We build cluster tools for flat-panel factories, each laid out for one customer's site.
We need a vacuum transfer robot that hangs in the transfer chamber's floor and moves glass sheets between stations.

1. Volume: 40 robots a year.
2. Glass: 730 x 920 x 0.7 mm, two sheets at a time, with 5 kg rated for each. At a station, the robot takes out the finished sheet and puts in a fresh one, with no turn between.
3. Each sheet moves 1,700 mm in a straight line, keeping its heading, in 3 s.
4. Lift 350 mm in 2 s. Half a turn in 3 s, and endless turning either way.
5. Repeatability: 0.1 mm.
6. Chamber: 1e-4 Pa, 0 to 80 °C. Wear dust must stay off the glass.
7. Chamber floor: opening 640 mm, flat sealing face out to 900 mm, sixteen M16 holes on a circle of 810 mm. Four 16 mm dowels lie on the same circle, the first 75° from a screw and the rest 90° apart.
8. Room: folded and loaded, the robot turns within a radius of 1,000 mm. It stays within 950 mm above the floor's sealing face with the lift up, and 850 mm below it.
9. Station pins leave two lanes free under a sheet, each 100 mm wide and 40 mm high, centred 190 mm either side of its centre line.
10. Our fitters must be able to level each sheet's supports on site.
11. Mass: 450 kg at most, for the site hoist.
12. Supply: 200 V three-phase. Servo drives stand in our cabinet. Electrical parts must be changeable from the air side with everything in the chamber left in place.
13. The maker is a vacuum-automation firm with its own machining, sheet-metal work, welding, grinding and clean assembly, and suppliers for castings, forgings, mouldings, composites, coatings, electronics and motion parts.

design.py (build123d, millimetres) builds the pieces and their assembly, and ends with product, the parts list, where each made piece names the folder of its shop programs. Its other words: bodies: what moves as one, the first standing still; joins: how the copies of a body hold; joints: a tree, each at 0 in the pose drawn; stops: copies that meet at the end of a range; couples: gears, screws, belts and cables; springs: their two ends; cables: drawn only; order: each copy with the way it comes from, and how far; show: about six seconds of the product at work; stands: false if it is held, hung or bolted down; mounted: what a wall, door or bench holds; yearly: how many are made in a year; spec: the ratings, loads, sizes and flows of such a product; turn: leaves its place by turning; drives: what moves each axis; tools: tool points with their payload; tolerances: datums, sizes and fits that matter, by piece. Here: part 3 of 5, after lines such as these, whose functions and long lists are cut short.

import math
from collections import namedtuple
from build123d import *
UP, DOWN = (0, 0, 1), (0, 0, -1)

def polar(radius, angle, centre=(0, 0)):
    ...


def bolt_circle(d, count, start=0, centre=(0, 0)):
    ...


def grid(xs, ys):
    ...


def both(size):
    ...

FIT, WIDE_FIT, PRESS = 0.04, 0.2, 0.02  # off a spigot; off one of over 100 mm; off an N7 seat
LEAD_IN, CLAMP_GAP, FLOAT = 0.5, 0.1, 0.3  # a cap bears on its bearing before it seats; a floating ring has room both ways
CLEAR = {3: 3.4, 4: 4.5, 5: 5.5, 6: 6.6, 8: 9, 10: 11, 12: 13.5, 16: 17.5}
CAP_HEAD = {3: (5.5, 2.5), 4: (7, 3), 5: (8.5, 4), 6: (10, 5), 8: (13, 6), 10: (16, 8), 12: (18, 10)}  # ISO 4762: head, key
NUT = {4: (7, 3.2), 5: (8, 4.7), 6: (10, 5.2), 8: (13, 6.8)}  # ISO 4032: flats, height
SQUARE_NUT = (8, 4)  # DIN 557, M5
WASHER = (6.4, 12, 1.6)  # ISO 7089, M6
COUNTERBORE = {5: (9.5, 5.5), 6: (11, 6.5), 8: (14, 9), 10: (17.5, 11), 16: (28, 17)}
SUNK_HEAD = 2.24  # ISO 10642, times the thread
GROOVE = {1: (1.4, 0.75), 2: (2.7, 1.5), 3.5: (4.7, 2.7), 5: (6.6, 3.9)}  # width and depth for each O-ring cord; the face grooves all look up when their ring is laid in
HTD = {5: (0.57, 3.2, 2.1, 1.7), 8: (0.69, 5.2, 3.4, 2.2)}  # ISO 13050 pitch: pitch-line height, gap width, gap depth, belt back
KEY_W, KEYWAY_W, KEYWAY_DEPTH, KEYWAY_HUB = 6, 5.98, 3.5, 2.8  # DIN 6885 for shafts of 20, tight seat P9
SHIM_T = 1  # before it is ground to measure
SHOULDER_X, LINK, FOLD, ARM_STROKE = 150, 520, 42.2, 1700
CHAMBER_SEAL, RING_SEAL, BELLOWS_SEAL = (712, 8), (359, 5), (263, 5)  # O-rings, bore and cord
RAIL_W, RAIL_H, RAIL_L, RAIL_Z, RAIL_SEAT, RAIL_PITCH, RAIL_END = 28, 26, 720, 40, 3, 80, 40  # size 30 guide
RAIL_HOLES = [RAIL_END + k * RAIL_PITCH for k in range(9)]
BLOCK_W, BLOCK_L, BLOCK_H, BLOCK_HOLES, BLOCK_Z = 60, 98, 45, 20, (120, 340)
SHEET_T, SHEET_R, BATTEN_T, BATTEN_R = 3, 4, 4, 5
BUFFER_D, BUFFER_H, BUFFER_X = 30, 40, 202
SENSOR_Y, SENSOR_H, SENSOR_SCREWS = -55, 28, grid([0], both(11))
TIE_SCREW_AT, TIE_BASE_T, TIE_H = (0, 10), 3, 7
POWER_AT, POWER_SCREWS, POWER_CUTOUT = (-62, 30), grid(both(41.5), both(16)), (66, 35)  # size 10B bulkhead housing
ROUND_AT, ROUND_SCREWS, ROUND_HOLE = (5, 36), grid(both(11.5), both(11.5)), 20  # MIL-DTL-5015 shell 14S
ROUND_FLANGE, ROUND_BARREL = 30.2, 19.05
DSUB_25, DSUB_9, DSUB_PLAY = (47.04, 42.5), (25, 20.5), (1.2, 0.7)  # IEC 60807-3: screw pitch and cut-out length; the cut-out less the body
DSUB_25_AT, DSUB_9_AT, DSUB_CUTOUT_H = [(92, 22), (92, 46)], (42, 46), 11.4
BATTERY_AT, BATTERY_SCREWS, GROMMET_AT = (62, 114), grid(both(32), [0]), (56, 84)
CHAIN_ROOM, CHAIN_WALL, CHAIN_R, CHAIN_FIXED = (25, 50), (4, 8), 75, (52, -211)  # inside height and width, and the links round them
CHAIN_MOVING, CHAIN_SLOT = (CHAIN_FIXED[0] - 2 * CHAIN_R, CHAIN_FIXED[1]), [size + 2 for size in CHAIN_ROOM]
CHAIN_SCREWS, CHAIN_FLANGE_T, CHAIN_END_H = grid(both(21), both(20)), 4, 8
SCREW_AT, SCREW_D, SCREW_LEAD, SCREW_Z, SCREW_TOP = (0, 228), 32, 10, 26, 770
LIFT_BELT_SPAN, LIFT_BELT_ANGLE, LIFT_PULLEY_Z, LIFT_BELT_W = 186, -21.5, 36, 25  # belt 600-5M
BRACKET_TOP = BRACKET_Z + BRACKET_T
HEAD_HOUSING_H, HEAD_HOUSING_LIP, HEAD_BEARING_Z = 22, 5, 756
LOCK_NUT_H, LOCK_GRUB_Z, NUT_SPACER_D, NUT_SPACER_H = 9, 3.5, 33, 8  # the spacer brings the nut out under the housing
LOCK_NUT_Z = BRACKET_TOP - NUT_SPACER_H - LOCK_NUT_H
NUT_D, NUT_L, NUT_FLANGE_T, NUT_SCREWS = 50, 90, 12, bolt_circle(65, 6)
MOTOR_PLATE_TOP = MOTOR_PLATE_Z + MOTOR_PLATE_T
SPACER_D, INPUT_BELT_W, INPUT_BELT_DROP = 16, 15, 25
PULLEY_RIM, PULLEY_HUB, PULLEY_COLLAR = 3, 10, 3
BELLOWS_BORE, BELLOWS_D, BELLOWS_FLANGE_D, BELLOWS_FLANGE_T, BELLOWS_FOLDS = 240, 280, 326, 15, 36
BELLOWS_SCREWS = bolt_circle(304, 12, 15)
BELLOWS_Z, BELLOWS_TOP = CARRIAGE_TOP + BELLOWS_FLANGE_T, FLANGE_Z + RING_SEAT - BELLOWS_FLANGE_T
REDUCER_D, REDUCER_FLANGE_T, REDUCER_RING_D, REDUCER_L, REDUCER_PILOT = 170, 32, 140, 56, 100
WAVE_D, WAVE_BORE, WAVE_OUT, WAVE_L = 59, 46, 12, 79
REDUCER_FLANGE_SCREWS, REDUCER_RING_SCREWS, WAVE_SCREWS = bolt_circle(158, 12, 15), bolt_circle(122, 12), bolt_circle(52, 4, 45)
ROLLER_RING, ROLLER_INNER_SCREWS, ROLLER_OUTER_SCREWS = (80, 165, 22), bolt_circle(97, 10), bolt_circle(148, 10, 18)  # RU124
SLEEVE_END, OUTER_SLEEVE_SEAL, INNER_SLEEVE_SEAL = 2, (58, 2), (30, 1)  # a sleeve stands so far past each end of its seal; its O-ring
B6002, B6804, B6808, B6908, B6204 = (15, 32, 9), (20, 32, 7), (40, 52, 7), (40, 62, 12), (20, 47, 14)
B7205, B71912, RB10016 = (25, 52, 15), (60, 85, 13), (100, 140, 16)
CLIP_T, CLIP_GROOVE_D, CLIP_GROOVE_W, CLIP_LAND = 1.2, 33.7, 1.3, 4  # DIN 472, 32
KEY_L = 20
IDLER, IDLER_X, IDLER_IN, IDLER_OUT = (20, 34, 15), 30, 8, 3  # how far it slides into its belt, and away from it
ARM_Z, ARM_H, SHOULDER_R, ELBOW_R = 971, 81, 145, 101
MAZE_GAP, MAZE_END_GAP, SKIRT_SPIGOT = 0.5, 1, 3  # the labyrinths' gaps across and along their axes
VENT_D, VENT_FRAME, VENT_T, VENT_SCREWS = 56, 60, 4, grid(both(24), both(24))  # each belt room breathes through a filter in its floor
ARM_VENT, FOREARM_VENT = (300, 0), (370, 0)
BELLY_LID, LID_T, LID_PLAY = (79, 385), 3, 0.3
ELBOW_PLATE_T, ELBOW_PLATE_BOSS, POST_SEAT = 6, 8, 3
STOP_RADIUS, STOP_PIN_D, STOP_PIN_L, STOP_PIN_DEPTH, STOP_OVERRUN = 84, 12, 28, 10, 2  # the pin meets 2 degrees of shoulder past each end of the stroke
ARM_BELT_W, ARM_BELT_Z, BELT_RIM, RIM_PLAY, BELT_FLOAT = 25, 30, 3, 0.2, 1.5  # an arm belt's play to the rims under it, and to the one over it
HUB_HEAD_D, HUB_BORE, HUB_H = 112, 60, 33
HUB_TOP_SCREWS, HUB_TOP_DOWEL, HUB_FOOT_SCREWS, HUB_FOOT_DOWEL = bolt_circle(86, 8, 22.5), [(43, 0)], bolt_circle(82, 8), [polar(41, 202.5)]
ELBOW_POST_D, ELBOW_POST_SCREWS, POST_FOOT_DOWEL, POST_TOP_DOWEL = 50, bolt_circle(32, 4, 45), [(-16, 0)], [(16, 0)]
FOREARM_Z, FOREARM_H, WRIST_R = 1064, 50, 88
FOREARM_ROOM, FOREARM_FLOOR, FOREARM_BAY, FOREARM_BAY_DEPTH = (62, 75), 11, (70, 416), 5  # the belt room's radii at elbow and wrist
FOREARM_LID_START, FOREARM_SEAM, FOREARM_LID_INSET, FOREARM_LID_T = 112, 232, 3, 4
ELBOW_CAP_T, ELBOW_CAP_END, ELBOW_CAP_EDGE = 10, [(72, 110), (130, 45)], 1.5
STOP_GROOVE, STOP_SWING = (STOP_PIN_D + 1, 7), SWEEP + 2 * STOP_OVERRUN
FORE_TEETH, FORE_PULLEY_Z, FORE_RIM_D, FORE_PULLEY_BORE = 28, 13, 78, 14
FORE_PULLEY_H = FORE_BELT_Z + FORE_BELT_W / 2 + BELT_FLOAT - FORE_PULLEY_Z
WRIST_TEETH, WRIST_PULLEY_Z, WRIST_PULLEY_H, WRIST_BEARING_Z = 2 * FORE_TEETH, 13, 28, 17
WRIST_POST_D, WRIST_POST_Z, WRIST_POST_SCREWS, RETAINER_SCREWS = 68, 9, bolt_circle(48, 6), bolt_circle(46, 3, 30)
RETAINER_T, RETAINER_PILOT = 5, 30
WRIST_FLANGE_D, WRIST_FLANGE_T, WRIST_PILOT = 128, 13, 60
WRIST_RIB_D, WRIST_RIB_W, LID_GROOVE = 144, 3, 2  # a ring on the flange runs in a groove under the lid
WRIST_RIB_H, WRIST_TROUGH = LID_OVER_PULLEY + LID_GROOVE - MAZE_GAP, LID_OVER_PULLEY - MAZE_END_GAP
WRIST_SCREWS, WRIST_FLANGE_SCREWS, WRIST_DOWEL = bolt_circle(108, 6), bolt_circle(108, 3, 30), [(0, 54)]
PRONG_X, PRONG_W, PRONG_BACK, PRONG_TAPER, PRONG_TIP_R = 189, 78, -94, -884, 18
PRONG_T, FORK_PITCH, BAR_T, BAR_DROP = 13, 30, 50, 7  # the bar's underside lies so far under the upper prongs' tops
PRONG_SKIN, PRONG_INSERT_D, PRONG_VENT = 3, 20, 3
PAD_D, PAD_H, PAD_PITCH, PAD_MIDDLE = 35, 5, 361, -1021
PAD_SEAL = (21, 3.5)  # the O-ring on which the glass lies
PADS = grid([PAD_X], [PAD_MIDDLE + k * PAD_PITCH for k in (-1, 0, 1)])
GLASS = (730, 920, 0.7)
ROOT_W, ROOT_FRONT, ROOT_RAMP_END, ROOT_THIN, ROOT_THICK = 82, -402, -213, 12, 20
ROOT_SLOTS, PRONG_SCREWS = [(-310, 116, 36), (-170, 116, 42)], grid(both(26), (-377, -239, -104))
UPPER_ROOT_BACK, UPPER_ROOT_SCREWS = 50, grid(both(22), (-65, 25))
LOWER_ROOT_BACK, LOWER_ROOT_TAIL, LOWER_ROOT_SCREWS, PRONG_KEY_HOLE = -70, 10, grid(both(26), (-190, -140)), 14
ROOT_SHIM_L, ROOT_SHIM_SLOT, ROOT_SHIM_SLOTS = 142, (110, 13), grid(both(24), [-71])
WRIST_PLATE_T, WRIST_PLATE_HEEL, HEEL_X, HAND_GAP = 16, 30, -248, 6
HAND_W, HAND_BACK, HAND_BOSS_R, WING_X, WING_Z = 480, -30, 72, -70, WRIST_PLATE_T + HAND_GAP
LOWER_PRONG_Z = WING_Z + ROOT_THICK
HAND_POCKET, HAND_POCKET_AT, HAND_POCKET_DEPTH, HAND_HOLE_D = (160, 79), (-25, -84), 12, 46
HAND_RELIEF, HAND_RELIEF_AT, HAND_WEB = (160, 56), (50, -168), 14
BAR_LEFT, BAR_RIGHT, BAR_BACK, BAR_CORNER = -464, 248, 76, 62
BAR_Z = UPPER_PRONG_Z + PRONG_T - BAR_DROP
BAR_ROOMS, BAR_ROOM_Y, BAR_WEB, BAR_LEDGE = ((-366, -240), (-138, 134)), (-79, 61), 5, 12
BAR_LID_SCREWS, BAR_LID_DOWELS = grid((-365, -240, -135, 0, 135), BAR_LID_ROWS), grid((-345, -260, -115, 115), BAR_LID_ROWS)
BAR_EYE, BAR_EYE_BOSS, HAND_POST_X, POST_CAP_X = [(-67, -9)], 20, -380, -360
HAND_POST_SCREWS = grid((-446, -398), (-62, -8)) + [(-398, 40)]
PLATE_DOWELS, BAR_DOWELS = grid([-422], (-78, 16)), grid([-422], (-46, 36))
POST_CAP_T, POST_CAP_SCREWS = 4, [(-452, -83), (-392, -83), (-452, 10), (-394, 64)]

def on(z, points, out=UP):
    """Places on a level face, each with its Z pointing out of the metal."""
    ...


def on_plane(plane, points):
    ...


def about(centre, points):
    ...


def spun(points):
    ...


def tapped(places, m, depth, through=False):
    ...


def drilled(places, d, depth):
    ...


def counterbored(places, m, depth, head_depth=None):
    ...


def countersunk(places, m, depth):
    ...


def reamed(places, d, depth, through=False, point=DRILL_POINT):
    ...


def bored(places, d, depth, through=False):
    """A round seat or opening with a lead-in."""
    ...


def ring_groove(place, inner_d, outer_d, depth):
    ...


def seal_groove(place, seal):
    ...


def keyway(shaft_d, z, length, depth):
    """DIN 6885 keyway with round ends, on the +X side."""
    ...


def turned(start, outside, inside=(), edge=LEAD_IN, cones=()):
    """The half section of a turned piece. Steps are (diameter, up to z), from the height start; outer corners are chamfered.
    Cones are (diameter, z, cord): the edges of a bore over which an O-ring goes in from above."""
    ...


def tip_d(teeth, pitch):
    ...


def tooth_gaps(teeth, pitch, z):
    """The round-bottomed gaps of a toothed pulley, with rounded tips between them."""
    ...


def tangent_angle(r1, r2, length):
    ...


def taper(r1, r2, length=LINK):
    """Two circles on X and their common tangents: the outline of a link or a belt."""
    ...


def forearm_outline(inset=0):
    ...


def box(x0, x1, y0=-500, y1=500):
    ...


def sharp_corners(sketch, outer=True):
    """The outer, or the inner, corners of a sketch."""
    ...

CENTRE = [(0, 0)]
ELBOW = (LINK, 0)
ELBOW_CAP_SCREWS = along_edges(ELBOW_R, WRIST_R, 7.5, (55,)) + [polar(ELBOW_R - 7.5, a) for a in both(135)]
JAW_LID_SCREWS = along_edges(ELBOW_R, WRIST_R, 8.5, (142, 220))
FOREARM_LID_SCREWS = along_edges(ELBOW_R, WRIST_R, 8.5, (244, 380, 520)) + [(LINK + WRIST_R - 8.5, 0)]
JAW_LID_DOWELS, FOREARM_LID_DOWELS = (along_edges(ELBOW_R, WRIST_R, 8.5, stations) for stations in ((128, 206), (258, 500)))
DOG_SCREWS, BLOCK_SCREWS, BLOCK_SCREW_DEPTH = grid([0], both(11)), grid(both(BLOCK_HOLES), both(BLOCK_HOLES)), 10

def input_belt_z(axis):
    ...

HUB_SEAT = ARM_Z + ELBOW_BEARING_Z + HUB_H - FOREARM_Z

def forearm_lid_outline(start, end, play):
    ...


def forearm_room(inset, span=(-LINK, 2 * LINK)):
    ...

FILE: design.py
def make_forearm():
    ledge, spare = FOREARM_H - FOREARM_LID_T, 180 - STOP_SWING
    with BuildPart() as arm:
        extrude(forearm_outline(), amount=FOREARM_H, dir=UP)
        # Milled hollow from above only as wide as the belt needs, and deeper where its tensioners run
        with BuildSketch(Plane.XY.offset(FOREARM_FLOOR)):
            add(forearm_room(0))
        extrude(amount=FOREARM_H, dir=UP, mode=Mode.SUBTRACT)
        with BuildSketch(Plane.XY.offset(FOREARM_FLOOR)):
            add(forearm_room(1, FOREARM_BAY))
        extrude(amount=FOREARM_BAY_DEPTH, dir=DOWN, mode=Mode.SUBTRACT)
        with BuildSketch(Plane.XY.offset(ledge)):
            add(forearm_lid_outline(FOREARM_LID_START, 2 * LINK, 0))
        extrude(amount=FOREARM_LID_T, dir=UP, mode=Mode.SUBTRACT)
        bored(on(FOREARM_FLOOR, [ELBOW]), WRIST_POST_D, FOREARM_FLOOR - WRIST_POST_Z)
        tapped(on(FOREARM_H, ELBOW_CAP_SCREWS), 3, 7.5)
        tapped(on(ledge, JAW_LID_SCREWS + FOREARM_LID_SCREWS), 3, 7.5)
        reamed(on(ledge, JAW_LID_DOWELS + FOREARM_LID_DOWELS), 5, 12 - FOREARM_LID_T)
        countersunk(on(FOREARM_FLOOR, HUB_TOP_SCREWS), 8, FOREARM_FLOOR - HUB_SEAT)
        # The underside, with the groove in which the stop pin runs
        with BuildSketch():
            SlotArc(Edge.make_three_point_arc(polar(STOP_RADIUS, spare), (-STOP_RADIUS, 0), polar(STOP_RADIUS, -spare)), STOP_GROOVE[0])
        extrude(amount=STOP_GROOVE[1], dir=UP, mode=Mode.SUBTRACT)
        bored(on(0, CENTRE, DOWN), HUB_HEAD_D, HUB_SEAT)
        bored(on(HUB_SEAT, CENTRE, DOWN), HUB_BORE, FOREARM_FLOOR - HUB_SEAT, through=True)
        reamed(on(HUB_SEAT, HUB_TOP_DOWEL, DOWN), 6, FOREARM_FLOOR - HUB_SEAT, through=True)
        countersunk(on(0, about(ELBOW, WRIST_POST_SCREWS), DOWN), 6, WRIST_POST_Z)
        bored(on(0, [FOREARM_VENT], DOWN), VENT_D, FOREARM_FLOOR - FOREARM_BAY_DEPTH, through=True)
        countersunk(on(0, about(FOREARM_VENT, VENT_SCREWS), DOWN), 3, FOREARM_FLOOR - FOREARM_BAY_DEPTH)
    return arm.part


def make_elbow_cap():
    with BuildPart() as cap:
        with BuildSketch():
            add(forearm_outline(1))
            Polygon(*[(x, -y) for x, y in ELBOW_CAP_END], *ELBOW_CAP_END[::-1], (-2 * ELBOW_R, ELBOW_CAP_END[0][1]), (-2 * ELBOW_R, -ELBOW_CAP_END[0][1]), align=None, mode=Mode.INTERSECT)
        extrude(amount=ELBOW_CAP_T, dir=UP)
        chamfer(cap.edges().group_by(Axis.Z)[-1], ELBOW_CAP_EDGE)
        countersunk(on(ELBOW_CAP_T, ELBOW_CAP_SCREWS), 3, ELBOW_CAP_T)
    return cap.part


def make_jaw_lid():
    """Opens the way to the forearm belt's tensioners, one at each end of the stroke."""
    with BuildPart() as lid:
        extrude(forearm_lid_outline(FOREARM_LID_START, FOREARM_SEAM, LID_PLAY), amount=FOREARM_LID_T, dir=UP)
        countersunk(on(FOREARM_LID_T, JAW_LID_SCREWS), 3, FOREARM_LID_T)
        reamed(on(FOREARM_LID_T, JAW_LID_DOWELS), 5, FOREARM_LID_T, through=True)
    return lid.part


def make_forearm_lid():
    """With the jaw lid it closes the forearm to a box; their dowels, not their screws, take the shear of the fork's overhang."""
    with BuildPart() as lid:
        extrude(forearm_lid_outline(FOREARM_SEAM - LID_PLAY, 2 * LINK, LID_PLAY), amount=FOREARM_LID_T, dir=UP)
        bored(on(0, [ELBOW], DOWN), WRIST_FLANGE_D + 2 * MAZE_GAP, FOREARM_LID_T, through=True)
        ring_groove(on(0, [ELBOW], DOWN), WRIST_RIB_D - 2 * (WRIST_RIB_W + MAZE_GAP), WRIST_RIB_D + 2 * MAZE_GAP, LID_GROOVE)
        countersunk(on(FOREARM_LID_T, FOREARM_LID_SCREWS), 3, FOREARM_LID_T)
        reamed(on(FOREARM_LID_T, FOREARM_LID_DOWELS), 5, FOREARM_LID_T, through=True)
    return lid.part


def make_forearm_pulley():
    """Fixed on the elbow post; like the wrist pulley it has a rim under the belt"""
    with BuildPart() as pulley:
        revolve(turned(0, [(FORE_RIM_D, BELT_RIM), (tip_d(FORE_TEETH, 8), FORE_PULLEY_H)], [(ELBOW_POST_D, POST_SEAT), (FORE_PULLEY_BORE, FORE_PULLEY_H)]), Axis.Z)
        extrude(tooth_gaps(FORE_TEETH, 8, BELT_RIM), amount=FORE_PULLEY_H, mode=Mode.SUBTRACT)
        drilled(on(FORE_PULLEY_H, ELBOW_POST_SCREWS), CLEAR[6], FORE_PULLEY_H - POST_SEAT)
        reamed(on(FORE_PULLEY_H, POST_TOP_DOWEL), 5, FORE_PULLEY_H - POST_SEAT, through=True)
    return pulley.part


def make_forearm_rim():
    """Goes on over the forearm pulley after the belt, under that pulley's screws"""
    with BuildPart() as rim:
        with BuildSketch():
            Circle(FORE_RIM_D / 2)
            Circle(FORE_PULLEY_BORE / 2, mode=Mode.SUBTRACT)
        extrude(amount=BELT_RIM)
        drilled(on(BELT_RIM, ELBOW_POST_SCREWS), CLEAR[6], BELT_RIM)
    return rim.part


def make_wrist_post():
    """The wrist's axle"""
    shoulder = WRIST_BEARING_Z - WRIST_POST_Z
    top = shoulder + 2 * B71912[2] - CLAMP_GAP
    with BuildPart() as post:
        revolve(turned(0, [(WRIST_POST_D - FIT, shoulder), (B71912[0], top)], [(RETAINER_PILOT, top)]), Axis.Z)
        tapped(on(0, WRIST_POST_SCREWS, DOWN), 6, 12.5)
        tapped(on(top, RETAINER_SCREWS), 5, 9)
    return post.part


def make_wrist_retainer():
    """Preloads the wrist bearings"""
    with BuildPart() as retainer:
        revolve(turned(-3, [(RETAINER_PILOT - FIT, 0), (WRIST_POST_D, RETAINER_T)], [(14, RETAINER_T)]), Axis.Z)
        countersunk(on(RETAINER_T, RETAINER_SCREWS), 5, RETAINER_T)
    return retainer.part


def make_wrist_pulley():
    """Twice the teeth of the forearm pulley"""
    lip = WRIST_BEARING_Z - WRIST_PULLEY_Z
    with BuildPart() as pulley:
        revolve(turned(0, [(147, BELT_RIM), (tip_d(WRIST_TEETH, 8), WRIST_PULLEY_H)], [(79, lip), (B71912[1] - PRESS, WRIST_PULLEY_H)]), Axis.Z)
        extrude(tooth_gaps(WRIST_TEETH, 8, BELT_RIM), amount=WRIST_PULLEY_H, mode=Mode.SUBTRACT)
        tapped(on(WRIST_PULLEY_H, WRIST_SCREWS), 8, 17)
        tapped(on(WRIST_PULLEY_H, WRIST_FLANGE_SCREWS), 5, 10)
        reamed(on(WRIST_PULLEY_H, WRIST_DOWEL), 6, 9)
    return pulley.part


def make_wrist_flange():
    """Its recess is faced to the measured bearings, so that it nips their outer rings and still holds them at 80 C."""
    proud = WRIST_BEARING_Z + 2 * B71912[2] - WRIST_PULLEY_Z - WRIST_PULLEY_H - PRESS
    with BuildPart() as flange:
        revolve(turned(0, [(WRIST_RIB_D, WRIST_RIB_H), (WRIST_FLANGE_D, WRIST_FLANGE_T), (WRIST_PILOT - FIT, WRIST_FLANGE_T + 3)], [(B71912[1], proud), (76, 9), (20, WRIST_FLANGE_T + 3)]), Axis.Z)
        # The trough inside the labyrinth's ring, and the holes
        ring_groove(on(WRIST_RIB_H, CENTRE), WRIST_FLANGE_D, WRIST_RIB_D - 2 * WRIST_RIB_W, WRIST_RIB_H - WRIST_TROUGH)
        drilled(on(WRIST_FLANGE_T, WRIST_SCREWS), CLEAR[8], WRIST_FLANGE_T)
        counterbored(on(WRIST_FLANGE_T, WRIST_FLANGE_SCREWS), 5, WRIST_FLANGE_T)
        reamed(on(WRIST_FLANGE_T, WRIST_DOWEL), 6, WRIST_FLANGE_T, through=True)
    return flange.part


# ---- Hands
RIGHT_WRIST, LEFT_WRIST, HAND_SCREW_DEPTH = (SHOULDER_X, 0), (-SHOULDER_X, 0), LOWER_PRONG_Z - 13
ROOTS = grid(both(PRONG_X), [0])

LOWER_ROOT_SEAT, UPPER_ROOT_SEAT = LOWER_PRONG_Z - LOWER_ROOT_TAIL - SHIM_T, BAR_DROP + ROOT_THICK + SHIM_T


def root_seats(back, z):
    """Pockets, open to the front, that locate the prong roots."""
    with BuildSketch(Plane.XY.offset(z)) as seats:
        with Locations(*[(x, back + 1 - 200) for x, _ in ROOTS]):
            RectangleRounded(ROOT_W + 0.1, 400, 8.5)
    return seats.sketch


def make_lower_hand():
    with BuildPart() as hand:
        with BuildSketch() as plan:
            add(box(-HAND_W / 2, HAND_W / 2, ROOT_RAMP_END, HAND_BACK))
            with Locations(RIGHT_WRIST):
                Circle(HAND_BOSS_R)
            fillet(sharp_corners(plan, outer=False), 10.5)
        extrude(amount=LOWER_PRONG_Z, dir=UP)
        extrude(box(-HAND_W, WING_X), amount=WING_Z, dir=UP, mode=Mode.SUBTRACT)  # the upper hand's wrist plate passes here
        extrude(root_seats(LOWER_ROOT_BACK, LOWER_ROOT_SEAT), amount=LOWER_PRONG_Z, mode=Mode.SUBTRACT)
        with BuildSketch(Plane.XY.offset(LOWER_PRONG_Z)):
            with Locations(HAND_POCKET_AT):
                RectangleRounded(*HAND_POCKET, 10)
        extrude(amount=-HAND_POCKET_DEPTH, mode=Mode.SUBTRACT)
        floor = LOWER_PRONG_Z - HAND_POCKET_DEPTH
        bored(on(floor, [HAND_POCKET_AT]), HAND_HOLE_D, floor, through=True)
        with BuildSketch():
            with Locations(HAND_RELIEF_AT):
                RectangleRounded(*HAND_RELIEF, 12)
        extrude(amount=LOWER_PRONG_Z - HAND_WEB, mode=Mode.SUBTRACT)
        tapped(on(LOWER_ROOT_SEAT, about(ROOTS[0], LOWER_ROOT_SCREWS)), 6, LOWER_ROOT_SEAT - WING_Z, through=True)
        tapped(on(LOWER_ROOT_SEAT, about(ROOTS[1], LOWER_ROOT_SCREWS)), 6, 11)
        counterbored(on(LOWER_PRONG_Z, about(RIGHT_WRIST, WRIST_SCREWS)), 8, LOWER_PRONG_Z, HAND_SCREW_DEPTH)
        bored(on(0, [RIGHT_WRIST], DOWN), WRIST_PILOT, 4)
        reamed(on(0, about(RIGHT_WRIST, WRIST_DOWEL), DOWN), 6, 9)
    return hand.part


def bracket_outline(right):
    """The plan that wrist plate, post, crossbar and cap share at the closed end of the C."""
    return Face(Wire.make_polygon([(BAR_LEFT, PRONG_BACK), (right, PRONG_BACK), (right, BAR_BACK), (BAR_LEFT + BAR_CORNER, BAR_BACK), (BAR_LEFT, BAR_BACK - BAR_CORNER)]))


def make_wrist_plate():
    """Thin only where the lower hand passes over it: the heel carries the upper fork's overhang in torsion."""
    end = LEFT_WRIST[0] + HAND_BOSS_R
    with BuildPart() as plate:
        with BuildSketch() as plan:
            add(bracket_outline(end))
            fillet(plan.vertices().group_by(Axis.X)[-1], HAND_BOSS_R)
        extrude(amount=WRIST_PLATE_T)
        extrude(bracket_outline(HEEL_X), amount=WRIST_PLATE_HEEL)
        counterbored(on(WRIST_PLATE_T, about(LEFT_WRIST, WRIST_SCREWS)), 8, WRIST_PLATE_T)
        tapped(on(WRIST_PLATE_HEEL, HAND_POST_SCREWS), 8, 17)
        reamed(on(WRIST_PLATE_HEEL, PLATE_DOWELS), 8, 10)
        bored(on(0, [LEFT_WRIST], DOWN), WRIST_PILOT, 4)
        reamed(on(0, about(LEFT_WRIST, WRIST_DOWEL), DOWN), 6, 9)
    return plate.part


def make_hand_post():
    height = BAR_Z - WRIST_PLATE_HEEL
    with BuildPart() as post:
        extrude(bracket_outline(HAND_POST_X), amount=height)
        drilled(on(height, HAND_POST_SCREWS), CLEAR[8], height)
        reamed(on(height, BAR_DOWELS) + on(0, PLATE_DOWELS, DOWN), 8, height, through=True)
    return post.part


def bar_lid_outline(play):
    ledge = BAR_LEDGE - play
    with BuildSketch() as plan:
        add(box(BAR_ROOMS[0][0] - ledge, BAR_ROOMS[-1][1] + ledge, BAR_ROOM_Y[0] - ledge, BAR_ROOM_Y[1] + ledge))
        fillet(plan.vertices(), 6)
    return plan.sketch


def make_crossbar():
    """Milled hollow from below; its lid closes it to a box, which carries the prongs in torsion."""
    step = BAR_T - POST_CAP_T
    with BuildPart() as bar:
        extrude(bracket_outline(BAR_RIGHT), amount=BAR_T)
        with BuildSketch(Plane.XY.offset(step)):
            add(box(2 * BAR_LEFT, POST_CAP_X))
        extrude(amount=POST_CAP_T, mode=Mode.SUBTRACT)
        tapped(on(BAR_T, BAR_EYE), 8, 16)
        tapped(on(step, POST_CAP_SCREWS), 5, 9.5)
        # Under the cap and underneath
        counterbored(on(step, HAND_POST_SCREWS), 8, step)
        extrude(root_seats(UPPER_ROOT_BACK, 0), amount=UPPER_ROOT_SEAT, mode=Mode.SUBTRACT)
        extrude(bar_lid_outline(0), amount=LID_T, mode=Mode.SUBTRACT)
        with BuildSketch() as rooms:
            add([box(*span, *BAR_ROOM_Y) for span in BAR_ROOMS])
            fillet(rooms.vertices(), 12)
            with Locations(*BAR_EYE):
                Circle(BAR_EYE_BOSS / 2, mode=Mode.SUBTRACT)
        extrude(amount=BAR_T - BAR_WEB, mode=Mode.SUBTRACT)
        tapped(on(LID_T, BAR_LID_SCREWS, DOWN), 3, 6.5)
        reamed(on(LID_T, BAR_LID_DOWELS, DOWN), 5, 10 - LID_T)
        tapped(on(UPPER_ROOT_SEAT, [p for at in ROOTS for p in about(at, UPPER_ROOT_SCREWS)], DOWN), 8, 15)
        reamed(on(0, BAR_DOWELS, DOWN), 8, 10)
    return bar.part


def make_crossbar_lid():
    """Its dowels take the shear. The left root's screws come out through four holes, and two more vent the rooms"""
    with BuildPart() as lid:
        extrude(bar_lid_outline(LID_PLAY), amount=LID_T)
        drilled(on(LID_T, about(ROOTS[0], UPPER_ROOT_SCREWS)), COUNTERBORE[8][0], LID_T)
        drilled(on(LID_T, [(sum(span) / 2, sum(BAR_ROOM_Y) / 2) for span in BAR_ROOMS]), 6, LID_T)
        countersunk(on(0, BAR_LID_SCREWS, DOWN), 3, LID_T)
        reamed(on(0, BAR_LID_DOWELS, DOWN), 5, LID_T, through=True)
    return lid.part


def make_post_cap():
    with BuildPart() as cap:
        extrude(bracket_outline(POST_CAP_X - LID_PLAY), amount=POST_CAP_T)
        countersunk(on(POST_CAP_T, POST_CAP_SCREWS), 5, POST_CAP_T)
    return cap.part


def root(back, slots):
    """A prong root with its flat face, which takes the prong, on Z = 0."""
    with BuildPart() as plate:
        with BuildSketch() as plan:
            add(box(-ROOT_W / 2, ROOT_W / 2, ROOT_FRONT, back))
            fillet(plan.vertices().group_by(Axis.Y)[-1], 10)
            for y, length, width in slots:
                with Locations((0, y)):
                    SlotOverall(length, width, rotation=90, mode=Mode.SUBTRACT)
        extrude(amount=ROOT_THICK)
        with BuildSketch(Plane.YZ):
            Polygon((ROOT_FRONT, ROOT_THIN), (ROOT_RAMP_END, ROOT_THICK), (ROOT_FRONT, ROOT_THICK), align=None)
        extrude(amount=ROOT_W, both=True, mode=Mode.SUBTRACT)
        tapped(on(0, PRONG_SCREWS, DOWN), 5, ROOT_THICK, through=True)
    return plate.part


def make_upper_root():
    with BuildPart() as plate:
        add(root(UPPER_ROOT_BACK, ROOT_SLOTS))
        counterbored(on(0, UPPER_ROOT_SCREWS, DOWN), 8, ROOT_THICK)
    return plate.part


def make_lower_root():
    with BuildPart() as plate:
        add(root(LOWER_ROOT_BACK, ROOT_SLOTS[:1]))
        with BuildSketch(Plane.XY.offset(LOWER_ROOT_TAIL)):
            add(box(-ROOT_W, ROOT_W, ROOT_RAMP_END, 0))
        extrude(amount=ROOT_THICK, mode=Mode.SUBTRACT)
        countersunk(on(0, LOWER_ROOT_SCREWS, DOWN), 6, LOWER_ROOT_TAIL)
    return plate.part


def make_root_shim():
    """Lies between a root and its seat, its back edge on Y = 0. It is ground to the wedge that levels the pads, so that the root's screws
    are tightened on a full face. Its four round corners let it go in turned end for end, to tilt the prong the other way.
    It is drawn flat; the 24 wedges that go out with every robot, four of each, taper by 0.1 to 0.6 over its length in steps of 0.1"""
    with BuildPart() as shim:
        with BuildSketch() as plan:
            add(box(-ROOT_W / 2 + 1, ROOT_W / 2 - 1, -ROOT_SHIM_L, 0))
            fillet(plan.vertices(), 10)
            with Locations(*ROOT_SHIM_SLOTS):
                SlotOverall(*ROOT_SHIM_SLOT, rotation=90, mode=Mode.SUBTRACT)
        extrude(amount=SHIM_T)
    return shim.part


def prong_pads(side):
    return [(side * x, y) for x, y in PADS]


def prong(side):
    """Straight outside and tapered inside: a box of high-modulus carbon-fibre laminate, 250 GPa along its length, from a maker of such forks."""
    tip, knee = PADS[0], (-PRONG_W / 2, PRONG_TAPER)
    reach = Vector(knee) - Vector(tip)
    leaves = math.degrees(math.atan2(reach.Y, reach.X) + math.acos(PRONG_TIP_R / reach.length))
    hand = lambda points: [(side * x, y) for x, y in points]
    with BuildPart() as blade:
        with BuildSketch() as plan:
            with BuildLine():
                Polyline(*hand([polar(PRONG_TIP_R, 0, tip), (PRONG_W / 2, PRONG_BACK - LID_PLAY), (-PRONG_W / 2, PRONG_BACK - LID_PLAY), knee, polar(PRONG_TIP_R, leaves, tip)]))
                ThreePointArc(*hand([polar(PRONG_TIP_R, a, tip) for a in (leaves, 270, 0)]))
            make_face()
        extrude(amount=PRONG_T, dir=UP)
        # Solid along the root and at the pads' threaded inserts, hollow and vented between them
        with BuildSketch(Plane.XY.offset(PRONG_SKIN)):
            add(plan.sketch)
            offset(amount=-PRONG_SKIN)
            add(box(-PRONG_W, PRONG_W, tip[1] + PRONG_INSERT_D, ROOT_FRONT - PRONG_INSERT_D), mode=Mode.INTERSECT)
            with Locations(*prong_pads(side)):
                Circle(PRONG_INSERT_D / 2, mode=Mode.SUBTRACT)
        extrude(amount=PRONG_T - 2 * PRONG_SKIN, dir=UP, mode=Mode.SUBTRACT)
        drilled(on(0, [(0, PRONG_TAPER)], DOWN), PRONG_VENT, PRONG_SKIN)
        countersunk(on(PRONG_T, PRONG_SCREWS) + on(0, PRONG_SCREWS, DOWN), 5, PRONG_T)  # from above in the lower fork, from below in the upper one
        drilled(on(PRONG_T, LOWER_ROOT_SCREWS), PRONG_KEY_HOLE, PRONG_T)  # a lower root's screws come out through these
        tapped(on(PRONG_T, prong_pads(side)), 4, PRONG_T, through=True)
    return blade.part


def make_right_prong():
    return prong(1)


def make_left_prong():
    return prong(-1)


PAD_RECESS, PAD_RECESS_D = 1.5, 16


def make_pad():
    """Holds a fluoroelastomer ring, whose friction keeps the glass at five times the arm's acceleration."""
    with BuildPart() as pad:
        revolve(turned(0, [(PAD_D, PAD_H)]), Axis.Z)
        with BuildSketch(Plane.XY.offset(PAD_H)):
            Circle(PAD_RECESS_D / 2)
        extrude(amount=-PAD_RECESS, mode=Mode.SUBTRACT)
        seal_groove(on(PAD_H, CENTRE), PAD_SEAL)
        countersunk(on(PAD_H - PAD_RECESS, CENTRE), 4, PAD_H - PAD_RECESS)
    return pad.part


# ---- Bought parts, drawn to their catalogue sizes
def round_part(points):
    with BuildPart() as part:
        add(spun(points))
    return part.part


def shank(m, length):
    tip = min(0.12 * m, 0.6)
    return [(m / 2, tip - length), (m / 2 - tip, -length), (0, -length)]


def keyed_head(points, top, key, depth):
    with BuildPart() as screw:
        add(spun(points))
        with BuildSketch(Plane.XY.offset(top)):
            RegularPolygon(key / 2, 6, major_radius=False)
        extrude(amount=-depth, mode=Mode.SUBTRACT)
    return screw.part


def make_cap_screw(m, length):
    head, key = CAP_HEAD[m]
    return keyed_head([(0, m), (head / 2 - 0.1 * m, m), (head / 2, 0.9 * m), (head / 2, 0), (m / 2, 0), *shank(m, length)], m, key, 0.55 * m)


def make_sunk_screw(m, length):
    head = SUNK_HEAD * m
    return keyed_head([(0, 0), (head / 2, 0), (m / 2, (m - head) / 2), *shank(m, length)], 0, CAP_HEAD[m][1] * 0.8, 0.44 * m)


def make_button_screw(m, length):
    return keyed_head([(0, 0.55 * m), (0.39 * m, 0.55 * m), (0.86 * m, 0.22 * m), (0.95 * m, 0.08 * m), (0.95 * m, 0), (m / 2, 0), *shank(m, length)], 0.55 * m, 0.63 * m, 0.33 * m)


def make_set_screw(m, length):
    return keyed_head([(0, 0), (m / 2, 0), *shank(m, length)], 0, m / 2, 2.3)


def make_dowel(d, length):
    return round_part([(0, 0), (0.4 * d, 0), (d / 2, d / 10), (d / 2, length - d / 10), (0.4 * d, length), (0, length)])


def make_hexagon(flats, length, bore=0, stud=0):
    """A nut, or a spacer with a tapped end and a stud."""
    with BuildPart() as part:
        with BuildSketch():
            RegularPolygon(flats / 2, 6, major_radius=False)
        extrude(amount=length)
        with Locations((0, 0, length)):
            Cylinder(bore / 2, min(7, length - 1) if stud else length, align=(Align.CENTER, Align.CENTER, Align.MAX), mode=Mode.SUBTRACT)
        if stud:
            Cylinder(bore / 2, stud, align=(Align.CENTER, Align.CENTER, Align.MAX))
    return part.part


def make_square_nut():
    flats, height = SQUARE_NUT
    with BuildPart() as nut:
        Box(flats, flats, height, align=(Align.CENTER, Align.CENTER, Align.MIN))
        drilled(on(height, CENTRE), 5, height)
    return nut.part


def make_nut(m):
    return make_hexagon(*NUT[m], m)


def make_washer():
    bore, outside, thickness = WASHER
    return round_part([(bore / 2, 0), (outside / 2, 0), (outside / 2, thickness), (bore / 2, thickness)])


def make_key():
    """Stands on the floor of its keyway, X = 0."""
    with BuildPart() as key:
        with BuildSketch(Plane.YZ):
            SlotOverall(KEY_L, KEY_W, rotation=90)
        extrude(amount=KEY_W)
    return key.part


def make_o_ring(seal):
    with BuildPart() as ring:
        Torus(sum(seal) / 2, seal[1] / 2)
    return ring.part


def make_circlip():
    with BuildPart() as clip:
        with BuildSketch():
            Circle(CLIP_GROOVE_D / 2)
            Circle(13.5, mode=Mode.SUBTRACT)
            add(box(0, CLIP_GROOVE_D, -4, 4), mode=Mode.SUBTRACT)
        extrude(amount=CLIP_T)
    return clip.part


def race(size, inner):
    bore, outside, width = size
    middle = bore + (0.32 if size in (B6002, B6804, B6204) else 0.5 if size in (ROLLER_RING, RB10016) else 0.4) * (outside - bore)
    r0, r1 = (bore / 2, middle / 2) if inner else (middle / 2 + 0.25, outside / 2)
    if not inner and size in (B6002, B6804, B6204):
        return [(r0, 0), (r1, 0), (r1, width), (r0, width)]
    balls = [((r1 if inner else r0) + rise, width * share) for rise, share in ((0, 0.25), (2, 0.4), (2, 0.6), (0, 0.75))] if size in (B7205, B71912, RB10016) else []
    return [(r0 + 0.3, 0), (r1 - 0.3, 0), (r1, 0.3), *(balls if inner else []), (r1, width - 0.3), (r1 - 0.3, width),
            (r0 + 0.3, width), (r0, width - 0.3), *([] if inner else balls[::-1]), (r0, 0.3)]


def make_bearing_ring(size, inner):
    return round_part(race(size, inner))


def make_idler_hub():
    with BuildPart() as hub:
        add(make_bearing_ring(IDLER, True))
        Cylinder(IDLER[0] / 2 + 1, IDLER[2], align=(Align.CENTER, Align.CENTER, Align.MIN))
        drilled(on(IDLER[2], CENTRE), 6.1, IDLER[2])
    return hub.part


def make_roller_ring(inner):
    with BuildPart() as ring:
        add(spun(race(ROLLER_RING, inner)))
        counterbored(on(0, ROLLER_INNER_SCREWS if inner else ROLLER_OUTER_SCREWS, DOWN), 5, ROLLER_RING[2])
    return ring.part


def make_fluid_seal(size, poles):
    """A cartridge of pole rings with ring magnets between them; the fluid stands in the gap of 0.05 at each pole."""
    bore, outside, width = size
    pole, magnet, relief = bore / 2 + 0.05, bore / 2 + 0.12 * (outside - bore), bore / 2 + 0.3 * (outside - bore)
    step = (width - 4) / (2 * poles - 1)
    inside = [(pole if k % 2 == 0 else magnet, 2 + (k + end) * step) for k in range(2 * poles - 1) for end in (0, 1)]
    return round_part([(outside / 2, width), (outside / 2, 0), (relief, 0), *inside, (relief, width)])


def make_lock_nut():
    with BuildPart() as nut:
        add(spun([(12.5, 0), (19, 0), (19, LOCK_NUT_H - 2), (16, LOCK_NUT_H), (12.5, LOCK_NUT_H)]))
        with PolarLocations(19, 4, 45):
            Box(4, 5, 2 * LOCK_NUT_H, mode=Mode.SUBTRACT)
        with BuildSketch(Plane.XZ.offset(-19)):  # the socket of its grub screw
            with Locations((0, LOCK_GRUB_Z)):
                RegularPolygon(1.25, 6, major_radius=False)
        extrude(amount=3, mode=Mode.SUBTRACT)
    return nut.part


def make_rail():
    with BuildPart() as rail:
        with BuildSketch():
            add(box(-RAIL_H, 0, -RAIL_W / 2, RAIL_W / 2))
            with Locations(*grid([-14], both(RAIL_W / 2))):
                Rectangle(8, 8, mode=Mode.SUBTRACT)
        extrude(amount=RAIL_L)
        counterbored(on_plane(RAIL_TOP, grid([0], RAIL_HOLES)), 8, RAIL_H, 12)
    return rail.part


RAIL_TOP = Plane((-RAIL_H, 0, 0), x_dir=(0, -1, 0), z_dir=(-1, 0, 0))


def make_guide_block():
    with BuildPart() as block:
        with BuildSketch():
            add(box(-BLOCK_H, -6, -BLOCK_W / 2, BLOCK_W / 2))
            add(box(-RAIL_H - 0.1, 0, -RAIL_W / 2 - 0.1, RAIL_W / 2 + 0.1), mode=Mode.SUBTRACT)
            with Locations(*grid([-14], both(RAIL_W / 2))):
                Rectangle(7.8, 7.8)
        extrude(amount=BLOCK_L / 2, both=True)
        tapped(on_plane(RAIL_TOP.offset(BLOCK_H - RAIL_H), BLOCK_SCREWS), 8, 12)
    return block.part


SCREW_KEY_Z = LIFT_PULLEY_Z + 8
LOCK_THREAD = (LOCK_NUT_Z - 3, LOCK_NUT_Z + LOCK_NUT_H + 3)


def make_ball_screw():
    """Bought with its ends machined; z is the height in the robot."""
    steps = [(20, SCREW_Z), (22, LIFT_PULLEY_Z + LIFT_BELT_W + 2 * PULLEY_RIM), (B7205[0], LOCK_THREAD[0]), (SCREW_D, BRACKET_TOP + 2 * B7205[2]),
             (26, HEAD_BEARING_Z - 16), (B6204[0], HEAD_BEARING_Z), (0, SCREW_TOP)]
    with BuildPart() as screw:
        add(spun([(0, SCREW_Z)] + [(d / 2, z) for (d, low), (_, high) in zip(steps, steps[1:]) for z in (low, high)] + [(0, SCREW_TOP)]))
        keyway(20, SCREW_KEY_Z, KEY_L, KEYWAY_DEPTH)
    return screw.part


def make_ball_nut():
    with BuildPart() as nut:
        add(spun([(SCREW_D / 2 + 0.1, 0), (40, 0), (40, NUT_FLANGE_T), (NUT_D / 2 - FIT, NUT_FLANGE_T), (NUT_D / 2 - FIT, NUT_L), (SCREW_D / 2 + 0.1, NUT_L)]))
        drilled(on(0, NUT_SCREWS, DOWN), CLEAR[8], NUT_FLANGE_T)
    return nut.part


def make_buffer():
    return round_part([(0, -10), (4, -10), (4, 0), (BUFFER_D / 2, 0), (BUFFER_D / 2, BUFFER_H - 3), (BUFFER_D / 2 - 3, BUFFER_H), (0, BUFFER_H)])


def key_width(shaft_d):
    return 8 if 22 < shaft_d <= 30 else KEY_W


def socket_heights(motor):
    return {"power": motor.length - 62, "encoder": motor.length - 20}


SOCKET = (18, 28, 22)


def make_motor_case(motor):
    """Stator, brake and encoder; the flange is Z = 0, and the two sockets stand on +X."""
    with BuildPart() as case:
        with BuildSketch() as plan:
            Rectangle(motor.square, motor.square)
            Circle(motor.pcd / 2 + motor.screw + 2, mode=Mode.INTERSECT)
        extrude(amount=motor.flange)
        with BuildSketch():
            add(plan.sketch)
            with PolarLocations(motor.pcd / 2 + motor.screw, 4, 45):
                Circle(2.3 * motor.screw, mode=Mode.SUBTRACT)
        extrude(amount=motor.length)
        Cylinder(motor.pilot / 2 - FIT, motor.pilot_h, align=(Align.CENTER, Align.CENTER, Align.MAX))
        with Locations(*[(motor.square / 2 + SOCKET[0] / 2, 0, z) for z in socket_heights(motor).values()]):
            Box(*SOCKET)
        add(spun(rotor(motor, 0.2, -motor.pilot_h)), mode=Mode.SUBTRACT)
        drilled(on(motor.flange, bolt_circle(motor.pcd, 4, 45)), CLEAR[motor.screw], motor.flange)
    return case.part


def rotor(motor, gap, end):
    shaft, core, top = motor.shaft / 2 + gap / 2, motor.square / 4 + gap, motor.length - 75 + gap
    return [(0, end), (shaft, end), (shaft, 22 - gap), (core, 22 - gap), (core, top), (shaft, top), (shaft, top + 55), (0, top + 55)]


def make_motor_shaft(motor):
    with BuildPart() as shaft:
        add(spun(rotor(motor, 0, -motor.shaft_l)))
        with Locations((motor.shaft / 2, 0, -motor.shaft_l / 2 - 2)):
            Box(5, key_width(motor.shaft), motor.shaft_l - 14)
    return shaft.part


PULLEY_HUB_D, CLAMP_SLIT = {"key": 40, "clamp": 64, "bolts": WAVE_D + 5}, 1
CLAMP_SCREW = Plane((26, 7, INPUT_BELT_W + 2 * PULLEY_RIM + (PULLEY_HUB + CLAMP_SLIT) / 2), x_dir=(1, 0, 0), z_dir=(0, 1, 0)).location
CLAMP_THREAD = CLAMP_SCREW * Pos(0, 0, -CLAMP_SCREW.position.Y - CLAMP_SLIT / 2), 22


def make_stock_pulley(teeth, bore, belt_w, rims=2, held_by="key"):
    """5M pulley with its hub on top: keyway and set screw, a slit clamp, or bolt holes and a centring collar for a wave generator."""
    width, tip, hub = belt_w + 2 * PULLEY_RIM, tip_d(teeth, 5), PULLEY_HUB_D[held_by]
    hub_top = TURN_PULLEY_H if held_by == "bolts" else width + PULLEY_HUB
    with BuildPart() as pulley:
        Cylinder(tip / 2, width, align=(Align.CENTER, Align.CENTER, Align.MIN))
        with BuildSketch():
            with PolarLocations(tip / 2, teeth):
                SlotOverall(2 * HTD[5][2], HTD[5][1])
        extrude(amount=width, mode=Mode.SUBTRACT)
        with Locations(*[(0, 0, 0.75), (0, 0, width - 0.75)][:rims]):
            Cylinder(tip / 2 + 3.5, 1.5)
        with BuildSketch(Plane.XY.offset(width)):
            Circle(hub / 2)
        extrude(amount=hub_top - width)
        drilled(on(hub_top, CENTRE), bore, hub_top)
        if held_by == "key":
            extrude(box(0, bore / 2 + KEYWAY_HUB, -key_width(bore) / 2, key_width(bore) / 2), amount=hub_top, dir=UP, mode=Mode.SUBTRACT)
            tapped([set_screw_place(hub / 2, belt_w)], 5, (hub - bore) / 2 + 1, through=True)
        elif held_by == "clamp":
            with BuildSketch(Plane.XY.offset(width)):
                add(box(0, hub))
            extrude(amount=CLAMP_SLIT, mode=Mode.SUBTRACT)
            with BuildSketch(Plane.XY.offset(width)):
                add(box(0, hub, -CLAMP_SLIT / 2, CLAMP_SLIT / 2))
                add(box(CLAMP_SCREW.position.X - 4.5, hub, CLAMP_SCREW.position.Y, hub))
            extrude(amount=PULLEY_HUB, mode=Mode.SUBTRACT)
            drilled([CLAMP_SCREW], CLEAR[5], CLAMP_SCREW.position.Y)
            tapped([CLAMP_THREAD[0]], 5, CLAMP_THREAD[1], through=True)
        else:
            drilled(on(hub_top, WAVE_SCREWS), CLEAR[4], hub_top)
            with BuildSketch(Plane.XY.offset(hub_top)):
                Circle(hub / 2)
                Circle((WAVE_D + FIT) / 2, mode=Mode.SUBTRACT)
            extrude(amount=PULLEY_COLLAR)
    return pulley.part


TURN_PULLEY_H = MOTOR_PLATE_TOP + REDUCER_L + WAVE_OUT - WAVE_L - input_belt_z("turn") + INPUT_BELT_W / 2 + PULLEY_RIM


def set_screw_place(radius, belt_w):
    return Plane((-radius, 0, belt_w + 2 * PULLEY_RIM + PULLEY_HUB / 2), x_dir=(0, 1, 0), z_dir=(-1, 0, 0)).location


def span_place(teeth, pitch, length, side=1):
    """On the land of one straight span, where it leaves the first pulley: X along the span, Y into the loop."""
    r1, r2 = (tip_d(z, pitch) / 2 for z in teeth)
    angle = tangent_angle(r1, r2, length)
    return Rot(X=0 if side < 0 else 180) * Pos(*polar(r1, -angle)) * Rot(Z=90 - angle)


def jaw_places(teeth, jaws):
    """The middle of the tensioner in each span of an arm belt."""
    return [span_place(teeth, 8, LINK, side) * Pos(x, 0) for side, x in zip(both(1), jaws)]


def make_belt(teeth, pitch, length, width):
    """A toothed belt about the middle of its width."""
    _, gap, depth, back = HTD[pitch]
    r1, r2 = (tip_d(z, pitch) / 2 for z in teeth)
    stations = [x + pitch / 2 for x in range(4 * pitch, int(math.sqrt(length ** 2 - (r1 - r2) ** 2)) - 4 * pitch, pitch)]
    with BuildPart() as belt:
        with BuildSketch():
            add(taper(r1 + back, r2 + back, length))
            add(taper(r1, r2, length), mode=Mode.SUBTRACT)
            with Locations(*[(p.X, s * p.Y) for p in ((span_place(teeth, pitch, length, -1) * Pos(x, depth / 2 - 1)).position for x in stations) for s in both(1)]):
                Circle(min(gap / 2 - 0.3, depth / 2 + 0.6))
        extrude(amount=width / 2, both=True)
    return belt.part


def make_reducer_case():
    """Flexspline with the outer ring of the crossed-roller bearing."""
    bore, wall = WAVE_D / 2 + 0.2, REDUCER_RING_D / 2 + 0.2
    with BuildPart() as case:
        add(spun([(bore, -6), (REDUCER_PILOT / 2 - FIT, -6), (REDUCER_PILOT / 2 - FIT, 0), (REDUCER_D / 2, 0), (REDUCER_D / 2, REDUCER_FLANGE_T), (wall, REDUCER_FLANGE_T),
                  (wall, 7), (50.8, 7), (50.8, 50), (49.6, 50), (49.6, 7), (bore, 7)]))
        drilled(on(REDUCER_FLANGE_T, REDUCER_FLANGE_SCREWS), CLEAR[6], REDUCER_FLANGE_T)
    return case.part


def make_reducer_ring():
    """Circular spline with the inner ring of the crossed-roller bearing."""
    bore, pilot = WAVE_D / 2 + 0.2, REDUCER_PILOT / 2 - FIT
    with BuildPart() as ring:
        add(spun([(51, 7.2), (REDUCER_RING_D / 2, 7.2), (REDUCER_RING_D / 2, REDUCER_L), (pilot, REDUCER_L), (pilot, REDUCER_L + 4), (bore, REDUCER_L + 4), (bore, 51), (51, 51)]))
        tapped(on(REDUCER_L, REDUCER_RING_SCREWS), 6, 12)
    return ring.part


def make_wave_generator():
    top = WAVE_L - WAVE_OUT
    with BuildPart() as wave:
        add(spun([(WAVE_BORE / 2, -WAVE_OUT), (WAVE_D / 2, -WAVE_OUT), (WAVE_D / 2, 33), (49.4, 33), (49.4, 49), (WAVE_D / 2, 49), (WAVE_D / 2, top), (WAVE_BORE / 2, top)]))
        tapped(on(top, WAVE_SCREWS) + on(-WAVE_OUT, WAVE_SCREWS, DOWN), 4, 12)
    return wave.part


def make_bellows_flange(grooved):
    """Its seal face is Z = 0."""
    with BuildPart() as flange:
        add(spun([(BELLOWS_BORE / 2, 0), (BELLOWS_FLANGE_D / 2, 0), (BELLOWS_FLANGE_D / 2, BELLOWS_FLANGE_T), (BELLOWS_BORE / 2, BELLOWS_FLANGE_T)]))
        if grooved:
            seal_groove(on(0, CENTRE, DOWN), BELLOWS_SEAL)
        drilled(on(BELLOWS_FLANGE_T, BELLOWS_SCREWS), CLEAR[6], BELLOWS_FLANGE_T)
    return flange.part


def make_bellows():
    """Edge-welded diaphragms"""
    step, wall = (BELLOWS_TOP - BELLOWS_Z) / (2 * BELLOWS_FOLDS), 2
    inside = [(BELLOWS_D / 2 - wall if k % 2 else BELLOWS_BORE / 2, k * step) for k in range(2 * BELLOWS_FOLDS + 1)]
    return round_part(inside + [(r + wall, z) for r, z in inside[::-1]])


def flanged(flange, holes, m, front, rear=None):
    """A panel part: a flange (width, height, thickness) with a block in front of it and one behind."""
    with BuildPart() as part:
        with BuildSketch():
            RectangleRounded(*flange[:2], 2)
        extrude(amount=flange[2])
        for block, way in ((front, 1), (rear, -1)):
            if block:
                with BuildSketch():
                    RectangleRounded(*block[:2], block[3]) if block[1] else Circle(block[0] / 2)
                extrude(amount=way * block[2])
        drilled(on(flange[2], holes), CLEAR[m], flange[2])
    return part.part


POWER_FLANGE, POWER_HEIGHT, POWER_INSERT, POWER_REAR, DSUB_REAR, ROUND_REAR = (93, 43, 4), 29, (62, 32), 18, 12, 14


def make_power_housing():
    """Bulkhead housing with its locking lever."""
    with BuildPart() as housing:
        add(flanged(POWER_FLANGE, POWER_SCREWS, 4, (73, 43, POWER_HEIGHT, 4)))
        with BuildSketch():
            RectangleRounded(*POWER_INSERT, 2)
        extrude(amount=POWER_HEIGHT, mode=Mode.SUBTRACT)
        with BuildSketch(Plane.XY.offset(POWER_HEIGHT - 9)):
            with Locations((0, -9.5)):
                RectangleRounded(75, 40, 7)
            RectangleRounded(72, 48, 6, mode=Mode.SUBTRACT)
            add(box(-9, 9, -40, -27), mode=Mode.SUBTRACT)
        extrude(amount=8)
    return housing.part


def make_power_insert():
    with BuildPart() as insert:
        with BuildSketch(Plane.XY.offset(-POWER_REAR)):
            RectangleRounded(*POWER_INSERT, 2)
        extrude(amount=POWER_REAR + POWER_HEIGHT)
        drilled(on(POWER_HEIGHT, grid([-19], (-9, 0, 9))), 4, 8)
        drilled(on(POWER_HEIGHT, grid((-3, 3, 16, 22), range(-9, 10, 6))), 2.5, 8)
    return insert.part


def make_round_socket():
    with BuildPart() as socket:
        add(flanged((ROUND_FLANGE, ROUND_FLANGE, 2), ROUND_SCREWS, 3, (22.2, 0, 17, 0), (ROUND_BARREL, 0, ROUND_REAR, 0)))
        drilled(on(17, CENTRE), 14, 10)
    return socket.part


def make_dsub(size):
    pitch, length = size
    return flanged((pitch + 6, 12.5, 1), grid(both(pitch / 2), [0]), 3, (length - 4.1, 7.9, 7, 2.5), (length - DSUB_PLAY[0], DSUB_CUTOUT_H - DSUB_PLAY[1], DSUB_REAR, 2.5))


def make_battery():
    return flanged((74, 24, 2), BATTERY_SCREWS, 3, (54, 20, 19, 3))


def make_limit_sensor():
    return flanged((16, 30, 4), SENSOR_SCREWS, 3, (16, 14, SENSOR_H, 1))


def make_chain_end():
    """Its collar lines the slot that the cables pass."""
    height, width = (room + 2 * wall for room, wall in zip(CHAIN_ROOM, CHAIN_WALL))
    with BuildPart() as end:
        add(flanged((50, width, CHAIN_FLANGE_T), CHAIN_SCREWS, 4, (height, width, CHAIN_END_H, 2), (*[size - 0.4 for size in CHAIN_SLOT], 5, 6.3)))
        with BuildSketch():
            RectangleRounded(*CHAIN_ROOM, 5.5)
        extrude(amount=CHAIN_END_H, both=True, mode=Mode.SUBTRACT)
    return end.part


def make_vent_filter():
    with BuildPart() as vent:
        with BuildSketch():
            RectangleRounded(VENT_FRAME, VENT_FRAME, 4)
        extrude(amount=VENT_T)
        drilled(on(VENT_T, CENTRE), VENT_D, VENT_T - 0.3)
        tapped(on(VENT_T, VENT_SCREWS), 3, VENT_T, through=True)
    return vent.part


def make_tie_mount():
    with BuildPart() as mount:
        add(flanged((12, 30, TIE_BASE_T), [TIE_SCREW_AT], 4, (12, 9, TIE_H, 1)))
        with Locations((0, 0, TIE_BASE_T + 1)):
            Box(12, 5, 2, mode=Mode.SUBTRACT)
    return mount.part


def make_grommet():
    return round_part([(2.5, 1.5), (5.5, 1.5), (5.5, 0), (4, 0), (4, -SHEET_T), (5.5, -SHEET_T), (5.5, -SHEET_T - 1.5), (2.5, -SHEET_T - 1.5)])


def make_earth_lug():
    with BuildPart() as lug:
        with BuildSketch():
            Circle(4.5)
            add(box(-2.5, 2.5, -14, 0))
            Circle(2.15, mode=Mode.SUBTRACT)
        extrude(amount=1)
    return lug.part


def make_glass():
    with BuildPart() as sheet:
        Box(*GLASS, align=(Align.CENTER, Align.CENTER, Align.MIN))
    return sheet.part


# ---- Layout: where each copy stands, what it moves with, and when it goes in
PLACES, BODIES, JOINS, ORDER = {}, {"frame": []}, [], []
HERE, FLIP = Location(), Rot(X=180)


def axis_of(place):
    return [round(v, 4) + 0.0 for v in Plane(place).z_dir]


def copies(name, body, places):
    places = [places] if isinstance(places, Location) else list(places)
    first = len(PLACES.setdefault(name, []))
    PLACES[name] += places
    names = [f"{name}-{first + k + 1}" for k in range(len(places))]
    BODIES.setdefault(body, []).extend(names)
    return names


def step(names, way=UP, travel=200, **words):
    STEPS.append({"put": names, **(words or {"from": [round(v, 4) for v in way], "travel": travel})} if STEPS else {"put": names})
    return names


def put(name, body, places, way=UP, travel=200, pressed=None, **words):
    names = step(copies(name, body, places), way, travel, **words)
    JOINS.extend([n, pressed, "press"] for n in names if pressed)
    return names[0] if len(names) == 1 else names


def unit(parts, place, way=UP, travel=200):
    """The parts of one bought unit, each with its body."""
    return step([copies(name, body, place)[0] for name, body in parts], way, travel)

def group(name=None):
    """Begins a sub-assembly on the bench or, without a name, goes on with the robot itself."""
    global STEPS
    STEPS = [] if name else MAIN
    if name:
        ORDER.append({"group": name, "steps": STEPS})


def screws(kind, m, length, body, frame, places, sunk=0, aside=None):
    """Where something stands over the heads, aside gives the further moves by which a screw at (x, y) leaves."""
    name, places, travel = f"{kind} screw M{m}x{length}", [frame * p * Pos(0, 0, -sunk) for p in places], length + sunk + 7
    if not aside:
        return put(name, body, places, axis_of(places[0]), travel)
    for place in places:
        put(name, body, place, path=[[travel * v for v in axis_of(place)], *aside(place.position.X, place.position.Y)])


def caps(m, length, body, frame, places, sunk=0, aside=None):
    """Socket cap screws; sunk=True seats them in a standard counterbore."""
    return screws("Cap", m, length, body, frame, places, COUNTERBORE[m][1] if sunk is True else sunk, aside)


def dowels(d, length, body, frame, places, depth, into):
    places = [frame * p * Pos(0, 0, -depth) for p in places]
    put(f"Dowel {d}x{length}", body, places, axis_of(places[0]), length + 5, pressed=into)


def o_ring(seal, body, z):
    """Lies in a groove whose mouth is at z."""
    put(f"O-ring {seal[0]}x{seal[1]:g}", body, Pos(0, 0, z - GROOVE[seal[1]][1] / 2), UP, 900)


def sleeved_seal(name, body, ring, length, z):
    """A fluid seal is pressed up to its sleeve's lip on the bench."""
    group(f"{name} seal")
    holder = put(f"{name} seal sleeve", body, Pos(0, 0, z))
    put(f"{name} fluid seal", body, Pos(0, 0, z + SLEEVE_END), DOWN, length + 5, pressed=holder)
    put(f"O-ring {ring[0]}x{ring[1]}", body, Pos(0, 0, z + length / 2), UP, length)


def bearing(number, inner_body, outer_body, place, way, travel, shaft=None, housing=None):
    inner, outer = unit([(f"Bearing {number} inner", inner_body), (f"Bearing {number} outer", outer_body)], place, way, travel)
    JOINS.extend([ring, seat, "press"] for ring, seat in ((inner, shaft), (outer, housing)) if seat)
    return inner, outer


def key(body, frame, shaft, z, side=(1, 0, 0)):
    put(f"Key {KEY_W}x{KEY_W}x{KEY_L}", body, frame * Pos(B6804[0] / 2 - KEYWAY_DEPTH, 0, z), side, 15, pressed=shaft)


def pulley_place(belt_z, belt_w, hub_up):
    return Pos(0, 0, belt_z) * (HERE if hub_up else FLIP) * Pos(0, 0, -belt_w / 2 - PULLEY_RIM)


def stock_pulley(name, body, frame, bore, belt_z, belt_w, hub_up, way, travel=60, aside=None):
    place = frame * pulley_place(belt_z, belt_w, hub_up)
    pulley = put(name, body, place, way, travel)
    screws("Set", 5, 8, body, place, [set_screw_place(bore / 2 + 8, belt_w)], aside=aside)
    return pulley


def reducer(kind, case_body, ring_body, wave_body, place, way, travel):
    return unit([(f"{kind} flexspline", case_body), (f"{kind} circular spline", ring_body), (f"{kind} wave generator", wave_body)], place, way, travel)
